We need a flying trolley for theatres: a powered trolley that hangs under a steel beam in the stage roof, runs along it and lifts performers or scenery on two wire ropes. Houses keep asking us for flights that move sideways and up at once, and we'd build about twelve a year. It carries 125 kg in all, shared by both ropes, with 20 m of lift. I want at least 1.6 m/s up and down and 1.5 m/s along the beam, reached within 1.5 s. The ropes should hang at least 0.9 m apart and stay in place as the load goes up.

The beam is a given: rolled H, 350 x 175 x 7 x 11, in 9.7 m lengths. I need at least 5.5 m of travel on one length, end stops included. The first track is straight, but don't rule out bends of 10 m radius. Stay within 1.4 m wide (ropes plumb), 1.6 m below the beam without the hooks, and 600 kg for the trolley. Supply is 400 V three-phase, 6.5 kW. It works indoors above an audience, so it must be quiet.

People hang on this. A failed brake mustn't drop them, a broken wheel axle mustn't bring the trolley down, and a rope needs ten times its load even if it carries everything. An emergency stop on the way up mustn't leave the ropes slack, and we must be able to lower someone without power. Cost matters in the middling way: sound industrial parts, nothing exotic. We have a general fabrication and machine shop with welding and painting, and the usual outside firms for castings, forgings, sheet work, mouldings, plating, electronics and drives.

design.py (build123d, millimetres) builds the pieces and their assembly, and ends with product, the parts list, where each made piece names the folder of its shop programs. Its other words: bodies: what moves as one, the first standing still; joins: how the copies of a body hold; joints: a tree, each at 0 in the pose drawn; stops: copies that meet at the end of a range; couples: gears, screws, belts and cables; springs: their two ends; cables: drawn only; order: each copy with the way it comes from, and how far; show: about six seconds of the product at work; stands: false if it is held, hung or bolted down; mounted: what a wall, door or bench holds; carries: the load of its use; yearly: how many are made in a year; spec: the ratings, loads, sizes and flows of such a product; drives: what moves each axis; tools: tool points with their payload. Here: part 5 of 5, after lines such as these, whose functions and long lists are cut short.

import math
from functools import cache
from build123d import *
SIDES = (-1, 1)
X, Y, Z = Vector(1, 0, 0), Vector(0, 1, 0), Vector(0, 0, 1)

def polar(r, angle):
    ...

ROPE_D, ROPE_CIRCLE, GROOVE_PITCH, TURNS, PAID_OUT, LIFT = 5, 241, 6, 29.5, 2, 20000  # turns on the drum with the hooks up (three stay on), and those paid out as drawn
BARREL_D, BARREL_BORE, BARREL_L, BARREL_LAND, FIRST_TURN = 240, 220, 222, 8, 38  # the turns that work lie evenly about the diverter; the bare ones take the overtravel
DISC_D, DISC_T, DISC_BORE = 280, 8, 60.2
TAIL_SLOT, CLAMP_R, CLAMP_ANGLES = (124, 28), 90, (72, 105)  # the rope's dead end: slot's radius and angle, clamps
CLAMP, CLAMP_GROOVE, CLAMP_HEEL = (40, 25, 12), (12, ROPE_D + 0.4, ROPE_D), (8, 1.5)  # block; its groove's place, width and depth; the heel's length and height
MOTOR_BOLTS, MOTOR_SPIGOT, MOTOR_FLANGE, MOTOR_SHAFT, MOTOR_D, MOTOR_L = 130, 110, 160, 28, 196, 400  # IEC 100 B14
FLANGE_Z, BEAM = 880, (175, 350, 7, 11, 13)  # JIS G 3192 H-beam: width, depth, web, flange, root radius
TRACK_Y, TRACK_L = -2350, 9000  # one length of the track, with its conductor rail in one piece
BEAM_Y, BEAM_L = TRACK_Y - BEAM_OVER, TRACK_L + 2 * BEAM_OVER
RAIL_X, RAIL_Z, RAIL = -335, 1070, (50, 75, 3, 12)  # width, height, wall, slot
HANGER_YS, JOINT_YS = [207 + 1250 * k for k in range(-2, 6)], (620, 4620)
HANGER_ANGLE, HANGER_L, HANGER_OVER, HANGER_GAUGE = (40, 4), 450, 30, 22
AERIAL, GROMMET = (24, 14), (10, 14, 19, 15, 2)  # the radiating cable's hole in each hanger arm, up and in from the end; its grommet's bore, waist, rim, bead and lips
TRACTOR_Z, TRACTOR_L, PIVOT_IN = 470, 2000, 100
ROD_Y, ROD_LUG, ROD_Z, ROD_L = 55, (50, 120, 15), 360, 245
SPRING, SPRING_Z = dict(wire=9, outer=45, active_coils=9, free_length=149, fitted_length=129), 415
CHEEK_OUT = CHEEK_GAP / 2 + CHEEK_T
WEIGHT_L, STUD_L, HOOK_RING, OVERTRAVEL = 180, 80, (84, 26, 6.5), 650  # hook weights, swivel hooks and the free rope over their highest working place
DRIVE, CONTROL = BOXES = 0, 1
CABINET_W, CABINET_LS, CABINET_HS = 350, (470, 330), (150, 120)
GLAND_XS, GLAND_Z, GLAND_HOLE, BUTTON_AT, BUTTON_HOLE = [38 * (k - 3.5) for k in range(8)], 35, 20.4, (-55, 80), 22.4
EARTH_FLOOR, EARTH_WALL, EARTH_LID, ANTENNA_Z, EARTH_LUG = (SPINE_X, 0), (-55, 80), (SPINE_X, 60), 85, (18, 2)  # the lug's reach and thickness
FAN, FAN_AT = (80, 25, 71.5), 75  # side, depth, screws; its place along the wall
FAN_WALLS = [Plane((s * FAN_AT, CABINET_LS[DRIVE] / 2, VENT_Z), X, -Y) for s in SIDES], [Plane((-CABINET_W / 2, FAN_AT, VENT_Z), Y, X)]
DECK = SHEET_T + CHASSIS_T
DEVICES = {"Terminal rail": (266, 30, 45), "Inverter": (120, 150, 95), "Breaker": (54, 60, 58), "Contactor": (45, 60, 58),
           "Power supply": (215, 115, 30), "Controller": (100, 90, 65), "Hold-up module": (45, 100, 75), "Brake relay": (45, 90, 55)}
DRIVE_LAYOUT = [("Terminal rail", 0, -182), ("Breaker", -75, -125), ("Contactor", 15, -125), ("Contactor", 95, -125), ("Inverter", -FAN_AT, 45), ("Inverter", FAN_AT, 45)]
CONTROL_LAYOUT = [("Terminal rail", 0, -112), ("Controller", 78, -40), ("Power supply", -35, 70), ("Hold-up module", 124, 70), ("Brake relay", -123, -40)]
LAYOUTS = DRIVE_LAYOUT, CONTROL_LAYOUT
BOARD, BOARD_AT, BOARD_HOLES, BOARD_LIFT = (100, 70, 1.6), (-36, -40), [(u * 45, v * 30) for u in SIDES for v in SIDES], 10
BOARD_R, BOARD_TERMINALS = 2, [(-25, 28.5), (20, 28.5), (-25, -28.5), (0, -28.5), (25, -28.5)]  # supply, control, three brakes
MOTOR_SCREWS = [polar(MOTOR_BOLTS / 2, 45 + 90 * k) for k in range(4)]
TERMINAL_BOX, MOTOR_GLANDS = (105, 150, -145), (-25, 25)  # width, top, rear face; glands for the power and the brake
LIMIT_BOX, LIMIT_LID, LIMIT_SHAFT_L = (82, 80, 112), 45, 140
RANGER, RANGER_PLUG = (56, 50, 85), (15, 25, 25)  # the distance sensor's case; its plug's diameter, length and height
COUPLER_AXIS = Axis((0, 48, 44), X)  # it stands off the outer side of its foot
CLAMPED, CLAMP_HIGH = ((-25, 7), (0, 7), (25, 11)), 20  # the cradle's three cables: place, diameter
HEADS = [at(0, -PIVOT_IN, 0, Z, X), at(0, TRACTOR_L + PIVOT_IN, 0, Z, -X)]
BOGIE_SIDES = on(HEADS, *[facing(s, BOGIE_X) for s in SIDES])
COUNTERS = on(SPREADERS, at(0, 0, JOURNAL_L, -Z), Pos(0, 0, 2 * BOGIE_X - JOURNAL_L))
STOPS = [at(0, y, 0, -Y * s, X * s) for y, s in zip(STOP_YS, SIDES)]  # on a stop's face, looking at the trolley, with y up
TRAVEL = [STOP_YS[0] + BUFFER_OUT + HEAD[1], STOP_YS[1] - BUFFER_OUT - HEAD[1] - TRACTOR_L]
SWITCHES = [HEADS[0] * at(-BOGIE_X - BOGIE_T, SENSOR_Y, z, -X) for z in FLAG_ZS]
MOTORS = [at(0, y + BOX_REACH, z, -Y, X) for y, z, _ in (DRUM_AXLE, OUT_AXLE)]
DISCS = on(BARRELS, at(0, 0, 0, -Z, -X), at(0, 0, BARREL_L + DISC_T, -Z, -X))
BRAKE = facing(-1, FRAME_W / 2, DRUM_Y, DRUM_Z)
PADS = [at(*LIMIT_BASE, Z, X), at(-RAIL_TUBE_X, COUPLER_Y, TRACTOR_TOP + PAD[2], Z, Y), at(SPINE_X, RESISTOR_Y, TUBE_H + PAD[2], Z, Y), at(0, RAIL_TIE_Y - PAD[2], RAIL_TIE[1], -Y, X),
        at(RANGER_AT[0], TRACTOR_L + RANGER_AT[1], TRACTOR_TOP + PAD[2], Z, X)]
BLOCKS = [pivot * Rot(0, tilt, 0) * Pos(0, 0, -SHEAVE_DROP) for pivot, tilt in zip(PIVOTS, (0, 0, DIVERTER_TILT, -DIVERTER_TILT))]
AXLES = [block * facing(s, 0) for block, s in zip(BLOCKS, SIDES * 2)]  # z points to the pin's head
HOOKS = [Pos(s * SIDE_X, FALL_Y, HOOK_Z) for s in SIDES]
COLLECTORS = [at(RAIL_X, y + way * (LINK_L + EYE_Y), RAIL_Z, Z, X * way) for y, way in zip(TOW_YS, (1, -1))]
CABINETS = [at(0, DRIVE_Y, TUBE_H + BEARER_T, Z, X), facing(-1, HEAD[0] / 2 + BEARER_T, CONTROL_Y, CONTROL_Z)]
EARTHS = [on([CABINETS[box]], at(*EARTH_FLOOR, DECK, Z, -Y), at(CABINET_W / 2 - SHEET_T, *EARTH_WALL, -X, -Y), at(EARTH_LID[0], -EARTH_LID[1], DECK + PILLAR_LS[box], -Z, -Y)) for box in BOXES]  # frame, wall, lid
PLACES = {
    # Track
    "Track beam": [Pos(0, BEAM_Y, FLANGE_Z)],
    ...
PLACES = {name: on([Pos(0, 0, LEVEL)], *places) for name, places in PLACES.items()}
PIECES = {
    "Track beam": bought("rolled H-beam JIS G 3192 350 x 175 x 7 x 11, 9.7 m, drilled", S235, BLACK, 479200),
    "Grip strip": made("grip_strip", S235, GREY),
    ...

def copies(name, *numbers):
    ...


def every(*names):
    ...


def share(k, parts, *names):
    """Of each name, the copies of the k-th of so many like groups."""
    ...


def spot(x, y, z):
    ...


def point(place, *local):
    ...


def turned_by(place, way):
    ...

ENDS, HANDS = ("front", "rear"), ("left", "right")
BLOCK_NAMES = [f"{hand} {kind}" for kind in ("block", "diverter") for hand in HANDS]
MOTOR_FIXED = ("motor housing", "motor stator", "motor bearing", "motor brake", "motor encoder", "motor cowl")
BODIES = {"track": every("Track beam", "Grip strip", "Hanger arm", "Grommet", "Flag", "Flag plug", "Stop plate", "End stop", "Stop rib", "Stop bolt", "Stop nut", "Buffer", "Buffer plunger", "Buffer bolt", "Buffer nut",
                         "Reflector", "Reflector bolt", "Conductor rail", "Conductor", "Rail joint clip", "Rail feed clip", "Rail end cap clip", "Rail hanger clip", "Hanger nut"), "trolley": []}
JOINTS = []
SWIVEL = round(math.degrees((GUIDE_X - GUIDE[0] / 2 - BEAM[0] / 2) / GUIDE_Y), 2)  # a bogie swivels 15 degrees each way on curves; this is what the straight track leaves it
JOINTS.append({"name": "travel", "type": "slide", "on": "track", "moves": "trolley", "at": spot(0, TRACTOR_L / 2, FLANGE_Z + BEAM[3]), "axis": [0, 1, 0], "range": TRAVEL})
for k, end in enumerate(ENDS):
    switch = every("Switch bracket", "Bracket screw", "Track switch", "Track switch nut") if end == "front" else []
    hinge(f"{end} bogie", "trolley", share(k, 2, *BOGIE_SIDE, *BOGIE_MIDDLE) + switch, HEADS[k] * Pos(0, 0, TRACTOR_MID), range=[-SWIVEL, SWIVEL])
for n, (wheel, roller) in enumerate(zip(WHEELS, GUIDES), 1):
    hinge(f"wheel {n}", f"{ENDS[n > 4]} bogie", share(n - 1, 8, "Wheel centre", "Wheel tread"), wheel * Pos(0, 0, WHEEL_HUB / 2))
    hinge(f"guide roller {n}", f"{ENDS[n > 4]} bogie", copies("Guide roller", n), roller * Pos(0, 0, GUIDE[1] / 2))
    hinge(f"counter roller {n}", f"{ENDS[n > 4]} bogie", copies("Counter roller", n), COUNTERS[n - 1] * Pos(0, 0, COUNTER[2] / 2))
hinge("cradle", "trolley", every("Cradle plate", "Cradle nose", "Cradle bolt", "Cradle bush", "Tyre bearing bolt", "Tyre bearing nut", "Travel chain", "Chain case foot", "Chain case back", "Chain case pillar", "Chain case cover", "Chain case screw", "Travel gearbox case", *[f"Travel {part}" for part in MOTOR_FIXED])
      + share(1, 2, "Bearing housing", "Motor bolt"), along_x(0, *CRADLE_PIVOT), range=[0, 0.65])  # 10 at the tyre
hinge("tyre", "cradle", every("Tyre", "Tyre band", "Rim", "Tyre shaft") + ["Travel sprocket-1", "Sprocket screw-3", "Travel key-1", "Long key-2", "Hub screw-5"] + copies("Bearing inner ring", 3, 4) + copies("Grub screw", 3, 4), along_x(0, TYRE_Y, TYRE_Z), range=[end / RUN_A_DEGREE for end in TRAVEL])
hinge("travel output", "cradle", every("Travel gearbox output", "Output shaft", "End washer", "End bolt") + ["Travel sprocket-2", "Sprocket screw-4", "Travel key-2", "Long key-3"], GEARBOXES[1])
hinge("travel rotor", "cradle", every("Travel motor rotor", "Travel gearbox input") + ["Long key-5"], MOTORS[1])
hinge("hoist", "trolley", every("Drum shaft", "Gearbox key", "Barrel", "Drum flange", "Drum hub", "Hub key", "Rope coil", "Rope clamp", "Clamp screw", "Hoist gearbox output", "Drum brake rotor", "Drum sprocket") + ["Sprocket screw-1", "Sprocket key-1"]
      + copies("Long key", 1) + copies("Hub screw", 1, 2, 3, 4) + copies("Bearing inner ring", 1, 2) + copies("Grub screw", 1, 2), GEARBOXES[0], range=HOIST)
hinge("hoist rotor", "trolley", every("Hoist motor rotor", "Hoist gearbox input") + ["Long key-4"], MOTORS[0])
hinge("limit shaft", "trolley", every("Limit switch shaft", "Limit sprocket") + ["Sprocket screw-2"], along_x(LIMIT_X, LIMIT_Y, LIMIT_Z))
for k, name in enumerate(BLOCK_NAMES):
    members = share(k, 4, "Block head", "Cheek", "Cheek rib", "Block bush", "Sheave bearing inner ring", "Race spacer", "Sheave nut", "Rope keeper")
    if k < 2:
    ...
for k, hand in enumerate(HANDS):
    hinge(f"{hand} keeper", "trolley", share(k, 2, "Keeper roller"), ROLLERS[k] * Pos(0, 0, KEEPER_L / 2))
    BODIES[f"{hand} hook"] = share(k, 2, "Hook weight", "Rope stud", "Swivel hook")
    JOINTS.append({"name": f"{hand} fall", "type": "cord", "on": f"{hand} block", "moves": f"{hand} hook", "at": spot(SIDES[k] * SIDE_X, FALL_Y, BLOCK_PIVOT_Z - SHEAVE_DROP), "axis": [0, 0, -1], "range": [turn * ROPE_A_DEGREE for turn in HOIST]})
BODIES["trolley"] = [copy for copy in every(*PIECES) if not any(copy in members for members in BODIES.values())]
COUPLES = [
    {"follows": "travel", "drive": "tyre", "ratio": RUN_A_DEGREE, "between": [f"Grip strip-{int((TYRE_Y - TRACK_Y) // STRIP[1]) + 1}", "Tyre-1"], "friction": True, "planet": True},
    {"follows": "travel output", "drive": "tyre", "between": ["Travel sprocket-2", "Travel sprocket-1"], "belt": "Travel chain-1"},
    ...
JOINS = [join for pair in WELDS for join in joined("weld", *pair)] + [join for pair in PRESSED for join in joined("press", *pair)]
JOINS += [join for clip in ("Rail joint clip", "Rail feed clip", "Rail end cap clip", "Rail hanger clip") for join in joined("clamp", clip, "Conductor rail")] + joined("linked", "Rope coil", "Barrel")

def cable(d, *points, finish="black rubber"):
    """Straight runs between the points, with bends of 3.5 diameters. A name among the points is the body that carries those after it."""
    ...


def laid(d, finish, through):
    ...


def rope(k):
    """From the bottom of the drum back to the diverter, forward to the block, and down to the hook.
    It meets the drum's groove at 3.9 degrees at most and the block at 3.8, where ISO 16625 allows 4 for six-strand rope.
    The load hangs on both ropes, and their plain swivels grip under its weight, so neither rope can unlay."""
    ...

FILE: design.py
def dead_end(flange):
    """From the last turn through the flange's slot and under both clamps."""
    r = CLAMP_R + CLAMP_GROOVE[0]
    marks = [(ROPE_CIRCLE / 2, 0, DISC_T + BARREL_L - FIRST_TURN - TURNS * GROOVE_PITCH, 0), (*TAIL_SLOT, DISC_T / 2, -0.6), (r + 10, 48, -5, 0), *[(r, a, -ROPE_D / 2, 0) for a in (*CLAMP_ANGLES, CLAMP_ANGLES[1] + 20)]]
    return laid(ROPE_D, ROPE_FINISH, [("hoist", point(flange, *polar(r, a), z), turned_by(flange, (*polar(1, a + 90), dive))) for r, a, z, dive in marks])


def gland(box, k, out, aside=0):
    """The last two points of a cable: out before a cabinet's k-th gland, and on its terminal."""
    return [point(CABINETS[box], GLAND_XS[k] + aside, y, GLAND_Z) for y in (-CABINET_LS[box] / 2 - out, LAYOUTS[box][0][2] - DEVICES["Terminal rail"][1] / 2)]


def outlet(place, start, way, out):
    """The first two points of a cable that leaves a unit."""
    return [point(place, *start), point(place, *(Vector(start) + way * out))]


def motor_gland(k, side):
    return outlet(MOTORS[k], (MOTOR_GLANDS[side], TERMINAL_BOX[1] - 25, TERMINAL_BOX[2] - 20), -Z, 55)


def encoder_outlet(k):
    return outlet(MOTORS[k], (0, 0, -MOTOR_L - 15), -Z, 48)


def load_pin_outlet(k):
    return outlet(AXLES[k + 2], (0, 0, CHEEK_OUT + 24), Z, 40)


def clamped(k):
    """Two points, above and below the cable clamp."""
    return [point(PADS[3], CLAMPED[k][0], -s * 45, CLAMP_HIGH) for s in SIDES]


def terminal(box, k, x=0):
    """A point on the terminal row of a cabinet's k-th device."""
    name, u, v = LAYOUTS[box][k]
    return u + x, v - DEVICES[name][1] / 2 + 7, DECK + DEVICES[name][2]


def wire(box, start, end, colour):
    """A bundle of cores that arches over the devices of a cabinet."""
    over = max(start[2], end[2]) + 13
    return cable(3, *[point(CABINETS[box], *p) for p in (start, (*start[:2], over), (*end[:2], over), end)], finish=f"{colour} plastic")


def switch_wire(box, side, end, colour):
    """From the back of a cabinet's panel switch."""
    back = Vector(45 - CABINET_W / 2, BUTTON_AT[0] + 4 * side, BUTTON_AT[1])
    return cable(3, *[point(CABINETS[box], *p) for p in (back, back + X * 14, (*end[:2], back.Z), end)], finish=f"{colour} plastic")


def earth_wire(box, k):
    """From an earth lug to the earth bar at the end of the terminal strip."""
    bar = DEVICES["Terminal rail"][0] / 2, LAYOUTS[box][0][2], 25 + 10 * k
    return cable(3, *outlet(EARTHS[box][k], (EARTH_LUG[0], 0, EARTH_LUG[1]), X, 15), *outlet(CABINETS[box], bar, X, 20)[::-1], finish="#7fb520 plastic")


def fan_wires(box, k, aside, end):
    """Both leads of a cabinet's k-th fan."""
    return [wire(box, tuple(point(Location(FAN_WALLS[box][k]), aside + 4 * s, FAN[0] / 2, FAN[1] / 2)), (end[0] + 4 * s, *end[1:]), colour) for s, colour in zip(SIDES, ("blue", "red"))]


def track_switch_cable(k):
    x = 6 * k
    return cable(5, "front bogie", *outlet(SWITCHES[k], (0, 0, 36), Z, 30 - x), (x - 168, -195, 1000), (x - 151, -100, 940), (x - 151, -100, 800),
                 "trolley", (x - 156, -60, 590), (x - 236, 120, 590), (x - 236, 120, 458 - x), (x - 236, 990 - x, 458 - x), (x - 236, 990 - x, 348), *gland(1, 7, 52, 2.8 * SIDES[k]))


def board_terminal(k):
    return BOARD_AT[0] + BOARD_TERMINALS[k][0], BOARD_AT[1] + BOARD_TERMINALS[k][1], DECK + BOARD_LIFT + BOARD[2]


ROPE_FINISH = "#8d8778 steel"
SOCKET_END, PLUG_END = [point(PADS[1], *(COUPLER_AXIS.position + X * x)) for x in (-175, 75)]
# 400 V three-phase and earth, fused at 32 A ahead of the rail: two collectors in parallel, trailing socket, inlet plug, isolator, C16 breaker, then
#   two safety contactors in series and two inverters (18 A peak each) for the hoist motor (6.5 A) and the travel motor (5 A), and the feed of the 24 V supply.
# 24 V, 14.6 A: supply and hold-up module, controller, three cabinet fans and, through the brake relay's two contacts in series, the brake board.
#   The board's three outputs release the motor brakes (1.7 A each) and the drum brake (3.5 A). Each brake's switch reports to the controller by two more cores of its cable.
# Each motor's encoder goes to its inverter. The inverters' DC links are joined, and the hoist's chopper feeds the resistor.
# Limit box, track switches, distance sensor, load pins and antenna go to the controller; leads that share a gland have a two-hole seal.
#   The distance sensor gives the true place on the track, against which the travel encoder is checked. A track switch on its flag bars travel toward that end.
# The emergency stop, or a lost radio link, ramps both axes down under watch, the hoist at 4 m/s2 (stop category 1). Then, or at once on overtravel, 10% overspeed of the drum, a failed ramp or loss of mains,
#   the two stop channels drop the contactors, the inverters' torque and all three brakes. Only with rising hooks does the drum brake wait, and for no more than 0.1 s if the motor brake doesn't report.
#   0.3 s later, bridged by the hold-up module, the brake relay cuts all three coils.
#   A relay contact or a brake that doesn't report back bars the next start.
# Either hoist brake holds both drums alone: 230 and 250 N m against 165. With the flywheel fan the turning parts weigh as 204 kg on the ropes,
#   so without mains the motor brake slows rising hooks at 9.5 m/s2, too near 1 g to be sure of taut ropes, and the drum brake alone at 10.1, which slackens them: the flywheel has to grow.
#   Both brakes give a sinking 60 kg performer 2.2 g. The hand releases lower him without power, but only from the trolley itself.
# Earth: each cabinet's bar has a lead to the frame, the wall and the lid, all on bare metal; the motors have theirs in their cables.
CABLES = [
    *[rope(k) for k in range(2)], *[dead_end(flange) for flange in DISCS[1::2]],
    cable(10, "track", *[(RAIL_X - HANGER_OVER + AERIAL[1], y, FLANGE_Z + BEAM[1] + AERIAL[0]) for y in (TRACK_Y, *HANGER_YS, TRACK_Y + TRACK_L)]),  # radiating cable for the controller's radio
    cable(10, *outlet(COLLECTORS[0], (0, 0, -108), -Z, 85), (-346, -62, 900), (-346, -62, 740), (-346, 90, 650), SOCKET_END + Vector(6, -70, 0), SOCKET_END + X * 6, finish="grey rubber"),  # collectors, 4 x 4 mm2
    cable(10, *outlet(COLLECTORS[1], (0, 0, -108), -Z, 85), (-346, 800, 900), (-346, 800, 680), (-425, 560, 622), SOCKET_END + Vector(-82, -50, 0), SOCKET_END + Vector(-6, -50, 0), SOCKET_END - X * 6, finish="grey rubber"),
    cable(12, PLUG_END, PLUG_END + Y * 70, (-260, 700, 622), (-260, 700, 200), *gland(0, 2, 130)),  # supply, 4 x 6 mm2
    cable(9, *gland(0, 0, 70)[::-1], (-250, 915, 160), (-250, 1253, 280), *gland(1, 0, 120)),  # feed, 4 x 1.5 mm2
    cable(7, *gland(0, 1, 95)[::-1], (-275, 890, 175), (-275, 1215, 295), *gland(1, 1, 105, 2.7)),  # bus, contactor coils and torque-off lines
    cable(7, *encoder_outlet(0), *gland(0, 3, 100)),
    cable(7, "cradle", *encoder_outlet(1), "trolley", *clamped(1), (19, 915, 300), *gland(0, 4, 70)),
    cable(11, *motor_gland(0, 1), (57, 640, 340), (57, 800, 340), (57, 890, 260), *gland(0, 5, 95), finish="orange rubber"),  # motors, 4 x 2.5 mm2, screened
    cable(11, "cradle", *motor_gland(1, 1), (25, 910, 778), "trolley", (25, 972, 690), *clamped(2), (95, 900, 280), *gland(0, 6, 85), finish="orange rubber"),
    cable(8, *outlet(PADS[2], (40, 0, 35), X, 30), *gland(0, 7, 75)),  # resistor
    *[cable(5, BLOCK_NAMES[k + 2], *load_pin_outlet(k), "trolley", *way, *gland(1, 2, 90, 2.8 * SIDES[k])) for k, way in enumerate(([(-455, 1330, 200)], [(400, 1545, 150), (-200, 1545, 150), (-300, 1330, 260)]))],
    cable(8, *outlet(PADS[0], (LIMIT_BOX[0] / 2 + 18, 20, 20), X, 40), (30, 120, 106), (30, 560, 106), (-116, 700, 106), (-116, 820, 106), (-215, 870, 230), (-215, 1139, 320), *gland(1, 3, 80)),  # limit box
    cable(7, "cradle", *motor_gland(1, 0), (-25, 910, 778), "trolley", (-25, 972, 690), *clamped(0), (-130, 1020, 335), (-290, 1101, 335), *gland(1, 4, 65)),  # brakes
    cable(7, *motor_gland(0, 0), (-25, 620, 337), (-25, 800, 337), (-300, 1063, 340), *gland(1, 5, 60)),
    cable(7, *outlet(BRAKE, (0, -95, 78), -Y, 32), (-600, 270, 103), (-560, 420, 115), (-487, 420, 125), (-487, 960, 125), *gland(1, 6, 100)),
    *[track_switch_cable(k) for k in range(2)],
    cable(5, *outlet(PADS[4], (0, -RANGER[1] / 2 - RANGER_PLUG[1], RANGER_PLUG[2]), -Y, 40), (-255, 1970, 590), (-255, 1920, 490), (-255, 1290, 490), (-255, 1290, 330), *gland(1, 1, 80, -3.6)),  # distance sensor
    *[switch_wire(0, s, end, "black") for s, end in zip(SIDES, (terminal(0, 0, -57), terminal(0, 1, -6)))],
    *[wire(0, terminal(0, *a), terminal(0, *b), "black") for a, b in (((1, 18), (2, -12)), ((2, 12), (3, -12)), ((3, 0), (4, 30)), ((3, 12), (5, 42)), ((1, -18), (0, -126)), ((4, 6), (0, 57)), ((5, 18), (0, 95)), ((4, 18), (0, 114)), ((4, 54), (5, -42)))],
    *[wire(0, terminal(0, *a), terminal(0, *b), "blue") for a, b in (((2, 0), (0, -102)), ((3, 6), (0, -90)), ((4, -30), (0, -19)), ((5, -30), (0, 19)), ((4, -54), (0, -78)), ((5, -54), (0, -66)))],
    *fan_wires(DRIVE, 0, 30, terminal(0, 0, -38)), *fan_wires(DRIVE, 1, -30, terminal(0, 0, 38)), *fan_wires(CONTROL, 0, -30, terminal(1, 2, -72)),
    *[earth_wire(box, k) for box in range(2) for k in range(3)],
    cable(3, *[point(CABINETS[1], *p, z) for p, z in (((0, CABINET_LS[CONTROL] / 2 - 10), ANTENNA_Z), ((0, 120), ANTENNA_Z), (CONTROL_LAYOUT[1][1:], ANTENNA_Z), (CONTROL_LAYOUT[1][1:], DECK + DEVICES["Controller"][2]))]),  # antenna
    *[switch_wire(1, s, terminal(1, 1, 6 * s - 36), "red") for s in SIDES],
    wire(1, terminal(1, 0, -126), terminal(1, 2, -96), "black"), wire(1, terminal(1, 2, 96), terminal(1, 3, -12), "blue"), wire(1, terminal(1, 3, 12), terminal(1, 1, 42), "blue"), wire(1, terminal(1, 1, 24), terminal(1, 0, 126), "blue"), wire(1, terminal(1, 1, 0), terminal(1, 0, -57), "blue"),
    wire(1, terminal(1, 3, 0), terminal(1, 4, -12), "red"), wire(1, terminal(1, 4, 12), board_terminal(0), "red"), wire(1, terminal(1, 1, -8), terminal(1, 4, 0), "blue"),  # the brakes' plus; stop channels and feedback
    wire(1, terminal(1, 2, -48), board_terminal(0), "blue"),  # the brakes' minus
    wire(1, terminal(1, 1, -18), board_terminal(1), "blue"), *[wire(1, board_terminal(k + 2), terminal(1, 0, GLAND_XS[k + 4]), "blue") for k in range(3)],
]


# ---- Order of assembly ----
# Screws in tapped holes are set with medium thread lock.
# The spring's nuts go on slack and are set once the trolley hangs on the beam; ropes are reeved and cables laid last
def put(members, way, travel=120):
    return [{"put": members, "from": list(way), "travel": travel}]


def fit(members, travel=None, way=Z):
    """Each copy comes along an axis of its own; a screw from its own length away."""
    steps = {}
    for copy in members:
        name, n = copy.rsplit("-", 1)
        size = PIECES[name].get("bought", "").rpartition("x")[2]
        far = travel or (int(size) + 5 if size.isdigit() else 30)
        steps.setdefault((name, *turned_by(PLACES[name][int(n) - 1], way)), {"put": [], "travel": far})["put"].append(copy)
    return [{**step, "from": list(key[1:])} for key, step in steps.items()]


def led(members, *path):
    return [{"put": members, "path": [list(move) for move in path]}]


def in_place(members, how):
    return [{"put": [copy], "in_place": how} for copy in members]


def group(name, first, *steps):
    """Builds a group aside."""
    ORDER.append({"group": name, "steps": [{"put": first}] + [step for part in steps for step in part]})
    return [f"@{name}"]


def head_group(k):
    lower, upper = share(k, 2, "Head plate")
    return group(f"{ENDS[k]} head", [lower], put(share(k, 2, "Head band"), Z), put(share(k, 2, "Head back"), Z), put([upper], Z), put(share(k, 2, "Hub ring"), -Z), put(share(k, 2, "Head hub"), -Z, 160))


def drive_group(k, kind):
    motor = every(*[f"{kind} {part}" for part in (*MOTOR_FIXED, "motor rotor")])
    return group(f"{kind} drive", motor, fit(copies("Long key", 4 + k)), put(every(*[f"{kind} gearbox {part}" for part in ("case", "input", "output")]), -Y), *[led([bolt], -Y * 27, X * math.copysign(120, x)) for bolt, (x, _) in zip(share(k, 2, "Motor bolt"), MOTOR_SCREWS)])


def unit(n):
    return [f"Bearing housing-{n}", f"Bearing inner ring-{n}"]


def winch_side(k):
    out, (outer, inner) = X * SIDES[k], share(k, 2, "Winch plate")[::-SIDES[k]]
    drum = group(f"{HANDS[k]} drum", share(k, 2, "Barrel"), *[put([flange], X * s) for flange, s in zip(share(k, 2, "Drum flange"), SIDES)], fit(share(k, 2, "Drum hub")),
                 in_place(share(k, 2, "Rope coil"), "wound"), fit(share(k, 2, "Rope clamp") + share(k, 2, "Clamp screw")))
    side = group(f"{HANDS[k]} side", [outer], put(unit(k + 1), -out), fit(share(k, 2, "Drum bearing bolt") + share(k, 2, "Drum bearing nut")))
    sprocket = fit(["Sprocket key-1"]) + put(["Drum sprocket-1"], out, 460) + fit(["Sprocket screw-1"]) if k == 0 else []
    return (put(share(k, 2, "Gearbox spacer"), out, 560) + put([inner], out, 480) + fit(share(k, 2, "Spacer bolt")) + sprocket + fit(share(k, 2, "Hub key")) + put(drum, out, 420)
            + fit(copies("Hub screw", 2 * k + 1, 2 * k + 2)) + put(side, out, 160) + fit(copies("Grub screw", k + 1), 8) + put(copies("Tie bar", 3 * k + 2), Z) + fit(share(3 * k + 1, 6, "Tie bolt")))


def keeper_group(k):
    return group(f"{HANDS[k]} keeper", copies("Keeper shaft", 2 * k + 1), put(share(k, 2, "Keeper roller"), X, 310), *[put([collar], X * s) for collar, s in zip(share(k, 2, "Collar"), SIDES)], fit(copies("Grub screw", 2 * k + 5, 2 * k + 6)),
                 *[put([arm], X * s) for arm, s in zip(share(k, 2, "Keeper arm"), SIDES)])


def bogie_side(n):
    return group(f"bogie side {n + 1}", share(n, 4, "Bogie plate"), fit(share(n, 4, "Wheel spacer"), way=-Z), put(share(n, 4, "Wheel centre", "Wheel tread", "Wheel bearing"), turned_by(BOGIE_SIDES[n], -Z)), 
                 fit(share(n, 4, "Wheel axle"), 90, -Z), fit(share(n, 4, "Wheel washer", "Wheel nut")),
                 put(share(n, 4, "Guide block"), turned_by(BOGIE_SIDES[n], Z)), fit(share(n, 4, "Guide block screw")), put(share(n, 4, "Axle spacer"), -Z), put(share(n, 4, "Guide roller", "Guide roller bearing"), turned_by(BOGIE_SIDES[n], Z)), put(share(n, 4, "Guide sleeve"), -Z),
                 fit(share(n, 4, "Guide axle")), put(share(n, 4, "Drop lug"), Z), fit(share(n, 4, "Lug screw")))


def spreader(n):
    return group(f"spreader {n + 1}", share(n, 4, "Spreader bar"), *[put(share(m, 8, "Counter roller", "Counter roller race"), turned_by(COUNTERS[m], Z), 40) for m in (2 * n, 2 * n + 1)])


def bogie(k):
    first, second = [bogie_side(2 * k + n) for n in range(2)]
    built = group(f"{ENDS[k]} bogie", share(k, 2, "Cross bar"), put(share(k, 2, "Post"), -Z), put(first, turned_by(HEADS[k], -X)), *[put(spreader(2 * k + n), turned_by(HEADS[k], X)) for n in range(2)], put(second, turned_by(HEADS[k], X)),
                  fit(share(k, 2, "Cross washer", "Cross bolt", "Spreader bolt")))
    return put(built, Z, 420) + put(share(k, 2, "Thrust bearing race", "Thrust bearing balls", "Thrust bearing washer"), -Z, 60) + put(share(k, 2, "Swivel pin"), -Z, 350) + fit(share(k, 2, "Post bolt", "Post nut"))


def block(k):
    name, mine = BLOCK_NAMES[k], lambda *names: [copy for copy in every(*names) if copy in BODIES[BLOCK_NAMES[k]]]
    down = turned_by(BLOCKS[k], -Z)
    sheave = group(f"{name} sheave", share(k, 4, "Sheave"), put(share(k, 4, "Sheave bearing outer ring", "Sheave bearing inner ring"), turned_by(AXLES[k], Z)), fit(share(k, 4, "Sheave circlip")),
                   *[fit([spacer], way=Z * s) for spacer, s in zip(mine("Race spacer"), SIDES)])
    guides = [put(group(f"{name} guide {n + 1}", [plate], put([tube], -Z), fit(share(2 * k + n, 4, "Tube plug"))), X * SIDES[n]) for n, (plate, tube) in enumerate(zip(mine("Guide plate"), mine("Guide tube")))]
    built = group(name, mine("Block head"), fit(mine("Cheek")), fit(mine("Cheek rib"), way=Y), fit(mine("Block bush")), put(sheave, down, 220), fit(mine("Sheave pin", "Load pin"), 70, -Z),
                  fit(mine("Load pin screw", "Sheave nut")), *[fit([keeper], way=X * s) for keeper, s in zip(mine("Rope keeper"), SIDES * 2)], *guides, fit(mine("Cheek screw", "Cheek nut", "Guide plate screw", "Guide plate nut")))
    return led(built, Vector(down) * 50, -Z * 320) + fit(share(k, 4, "Block pin"), 150, -Z) + fit(share(k, 4, "Block nut"))


def earth_stud(box, k):
    return fit(copies("Earth stud", 2 * box + k) + copies("Earth lug", 3 * box + k + 1) + copies("Earth nut", 2 * box + k), 15)


def cabinet(k, fittings, path):
    def mine(name, first):
        return [copies(name)[:first], copies(name)[first:]][k]

    kind, up, fans = ("Drive", "Control")[k], turned_by(CABINETS[k], Z), len(FAN_WALLS[DRIVE])
    chassis = group(f"chassis {k + 1}", every(f"{kind} chassis"), fit(share(k, 2, "Terminal rail") + fittings), fit(mine("Device screw", 2 * len(DRIVE_LAYOUT))))
    antenna = fit(["Antenna-1", "Antenna nut-1"], 15) if k else []
    box = group(f"cabinet {k + 1}", every(f"{kind} cabinet"), put(chassis, up, 170), put(mine("Fan", fans), up, 150), fit(mine("Fan screw", 4 * fans)), earth_stud(k, 1), antenna,
                fit(share(k, 2, "Gland", "Gland nut"), 14), fit(every(("Isolator", "Emergency stop")[k]), 60), led(share(k, 2, "Switch nut"), turned_by(CABINETS[k], X * 46), Vector(up) * 100))
    lid = group(f"lid {k + 1}", every(f"{kind} lid"), earth_stud(k, 2))
    return led(box, *path) + fit(every(f"{kind} pillar") + copies("Earth lug", 3 * k + 1) + share(k, 2, "Frame earth bolt"), 160) + put(lid, up, 60) + fit(share(k, 2, "Lid screw"))


def end_stop(k):
    ahead = turned_by(STOPS[k], Z)
    built = group(f"{ENDS[k]} stop", share(k, 2, "Stop plate"), put(share(k, 2, "End stop"), -Z), put(share(k, 2, "Stop rib"), -Z), put(share(k, 2, "Buffer", "Buffer plunger"), ahead, 300),
                  fit(share(k, 2, "Buffer bolt", "Buffer nut") + every("Reflector", "Reflector bolt") * k))
    return put(built, -Z) + fit(share(k, 2, "Stop bolt", "Stop nut"))


def tow_arm(k):
    upper, lower = share(k, 2, "Clamp plate")
    arm = group(f"tow arm {k + 1}", [upper], put(every(("Tow arm", "Tow post")[k]), Z), fit(share(k, 2, "Arm plug")))
    return put(arm, Z) + put([lower], -Z, 30) + fit(share(k, 2, "Arm clamp bolt", "Arm clamp nut"))


ORDER = []
FRAME = group(
    "frame", ["Front tube-1"], put(every("Side tube"), Y), *[put(every(name), Z) for name in ("Cross tube", "Catch tray", "Spine", "Rear tube", "Short tie", "Foot sleeve", "Upright", "Brace")],
    put(copies("Upright cap", 1, 2, 3, 4), Z), *[put(every(name), Z) for name in ("Outrigger", "Outrigger cap", "Doubler", "Side rail", "Rail tie", "Cradle post")], put(copies("Upright cap", 5, 6), Z),
    fit(every("Tube cap")), put(every("Block ear"), -Z), fit(every("Diverter ear"), way=X), put(every("Diverter web"), Z), put(every("Diverter rest"), -Y, 150), put(every("Cradle ear"), -Y), *[put(head_group(k), Y * s) for k, s in enumerate(SIDES)], fit(every("Rod lug", "Pad", "Drive bearer", "Control bearer")),
    put(copies("Swivel bush", 1, 3), -Z, 80), put(copies("Swivel bush", 2, 4), Z, 50))
WINCH = group("winch", drive_group(0, "Hoist"), put(group("drum shaft", ["Drum shaft-1"], fit(["Gearbox key-1"], 30)), -X, 680), winch_side(0), winch_side(1), fit(["Long key-1"]), put(every("Drum brake", "Drum brake rotor"), -X), fit(every("Brake bolt", "Brake nut")))
WHEEL_GROUP = group("drive wheel", ["Rim-1"], put(every("Tyre", "Tyre band"), X))
SHAFTS = [group(name.lower(), every(name), fit(copies("Long key", n))) for name, n in (("Tyre shaft", 2), ("Output shaft", 3))]
CRADLE = group(
    "cradle", drive_group(1, "Travel"), *[put([side], X * s) for side, s in zip(every("Cradle plate"), SIDES)], fit(copies("Cradle bolt", 1, 2, 3, 4, 7, 8, 9, 10) + every("Cradle bush", "Tyre bearing bolt")),
    put(WHEEL_GROUP, Z, 240), put(SHAFTS[0], -X, 270), put(unit(3), -X), put(unit(4), X), fit(every("Tyre bearing nut")), fit(copies("Grub screw", 3, 4) + ["Hub screw-5"]), put(SHAFTS[1], -X, 220),
    fit(every("End washer", "End bolt", "Travel key")), fit(every("Chain case foot"), 130), put(every("Chain case back"), -X), fit(every("Chain case pillar"), 100),
    put(every("Travel sprocket"), -X), fit(copies("Sprocket screw", 3, 4)), in_place(["Travel chain-1"], "opened"), put(every("Chain case cover"), -X), fit(every("Chain case screw")))
TROLLEY = group(
    "trolley", FRAME, cabinet(0, every("Breaker", "Contactor", "Inverter"), (Z * 30, Y * 700)), cabinet(1, every("Power supply", "Controller", "Hold-up module", "Brake relay", "Board pillar", "Brake board", "Board screw"), (-X * 300,)),
    led(WINCH, Z * 30, -Y * 1200), fit(every("Foot bolt")),
    put(copies("Tie bar", 3, 6), -Y), led(copies("Tie bar", 1, 4), Y * 30, Z * 295, -Y * 900), led(copies("Keeper shaft", 2, 4), Z * 180, -Y * 900), tow_arm(0), tow_arm(1), *[put(keeper_group(k), -Y) for k in range(2)],
    fit([bolt for n in (0, 2, 3, 5) for bolt in share(n, 6, "Tie bolt")] + every("Keeper bolt", "Keeper arm bolt", "Keeper arm nut")),
    led(every("Limit switch case", "Limit switch lid", "Limit switch shaft"), X * 70, -Y * 200), led(copies("Pad bolt", 1, 2), Z * 14, -Y * 60), led(["Limit sprocket-1"], -X * 31, Z * 50, -Y * 200), fit(["Sprocket screw-2"]),
    in_place(["Limit chain-1"], "opened"), put(every("Coupler socket", "Coupler plug"), Z), fit(every("Braking resistor", "Cable clamp", "Distance sensor"), 60), fit(copies("Pad bolt")[2:]),
    put(CRADLE, Z, 700), led(["Cradle nose-1"], -Z * 140, -Y * 300), *[led(copies("Cradle bolt", n, n + 1), X * s * 150, Z * 450) for s, n in zip(SIDES, (5, 11))],
    fit(every("Cradle pin"), 200, -Z), fit(every("Cradle nut")), put(["Spring rod-1"], -Z, 250), put(["Preload spring-1"], -Z, 190), put(["Spring seat-1"], -Z, 70), *[fit([nut], 60) for nut in every("Rod nut")],
    bogie(0), bogie(1), put(["Switch bracket-1"], -X), fit(every("Bracket screw")), fit(every("Track switch"), 60), fit(every("Track switch nut"), 45, -Z), *[block(k) for k in range(4)],
    put(every("Tow link"), -X), put(every("Collector"), X), fit(every("Tow bolt", "Eye bolt", "Tow nut")))
RAIL_GROUP = group("rail", every("Conductor rail", "Conductor"), put(every("Rail joint clip", "Rail hanger clip"), Y, TRACK_L), put(["Rail feed clip-1"], Y))
HOOK_GROUPS = [group(f"{hand} hook", share(k, 2, "Hook weight"), fit(share(k, 2, "Rope stud", "Swivel hook"))) for k, hand in enumerate(HANDS)]
ORDER += [{"put": ["Track beam-1"]}] + [step for strip in every("Grip strip") for step in put([strip], -Z)] + put(every("Hanger arm"), Z) + fit(every("Grommet")) + put(every("Flag"), -X) + fit(every("Flag plug")) + put(RAIL_GROUP, -Z) + fit(every("Hanger nut"))

ORDER += put(TROLLEY, -Y, TRACTOR_L + 300 - BEAM_Y) + put(["Rail end cap clip-1"], -Y) + end_stop(0) + end_stop(1) + [step for hook in HOOK_GROUPS for step in put(hook, -Z)]

PAYLOAD = 125
product = {
    "name": "Overhead flying trolley with twin-drum winch",
    "yearly": 12,
    "pieces": PIECES,
    "bodies": BODIES,
    "joins": JOINS,
    "joints": JOINTS,
    "stops": [{"joint": "travel", "at": end, "between": [band, plunger]} for end, band, plunger in zip(TRAVEL, every("Head band"), every("Buffer plunger"))]  # the buffers' stroke lies beyond
    + [{"joint": name, "at": 0, "between": [cheek, rest]} for name, cheek, rest in zip(BLOCK_NAMES[2:], copies("Cheek", 6, 7), every("Diverter rest"))]
    + [{"joint": f"{end} bogie", "at": s * SWIVEL, "between": [f"Guide roller-{4 * k + n}", "Track beam-1"]} for k, end in enumerate(ENDS) for s, n in zip(SIDES, (2, 1))],
    "couples": COUPLES,
    "springs": [{"copy": "Preload spring-1", "from": ["trolley", spot(0, ROD_Y, SPRING_Z)], "to": ["cradle", spot(0, ROD_Y, SPRING_Z + SPRING["fitted_length"])]}],
    "drives": [
        {"joint": "tyre", "by": ["Travel motor stator-1", "Travel motor rotor-1"], "rated": 132, "peak": 200, "speed": 860, "brake": True},  # 1200 N and 1.65 m/s along the track; the brake's 120 N m doesn't skid the tyre
        {"joint": "hoist", "by": ["Hoist motor stator-1", "Hoist motor rotor-1"], "rated": 190, "peak": 380, "speed": 875, "brake": True},
    ],
    "tools": [{"on": hook, "at": spot(*point(place, 0, 0, -WEIGHT_L - HOOK_RING[0] - HOOK_RING[1])), "payload_kg": PAYLOAD / 2} for hook, place in zip(every("Swivel hook"), HOOKS)],
    "carries": [{"on": every("Swivel hook"), "newtons": round(PAYLOAD * 9.81)}],
    "cables": CABLES,
    "order": ORDER,
    "show": [
        {"move": {"tyre": -330, "hoist": -700}, "seconds": 1.8},
        {"move": {"tyre": 1320, "hoist": -100}, "seconds": 3.2},
        {"move": {"tyre": 0, "hoist": 0}, "seconds": 2.9},
    ],
    "stands": False,
    "mounted": ["Track beam-1"],
    "spec": {"grams": 1_000_000, "volts": 400, "watts": 6500},  # the mass is an estimate, half of it trolley and half track
}
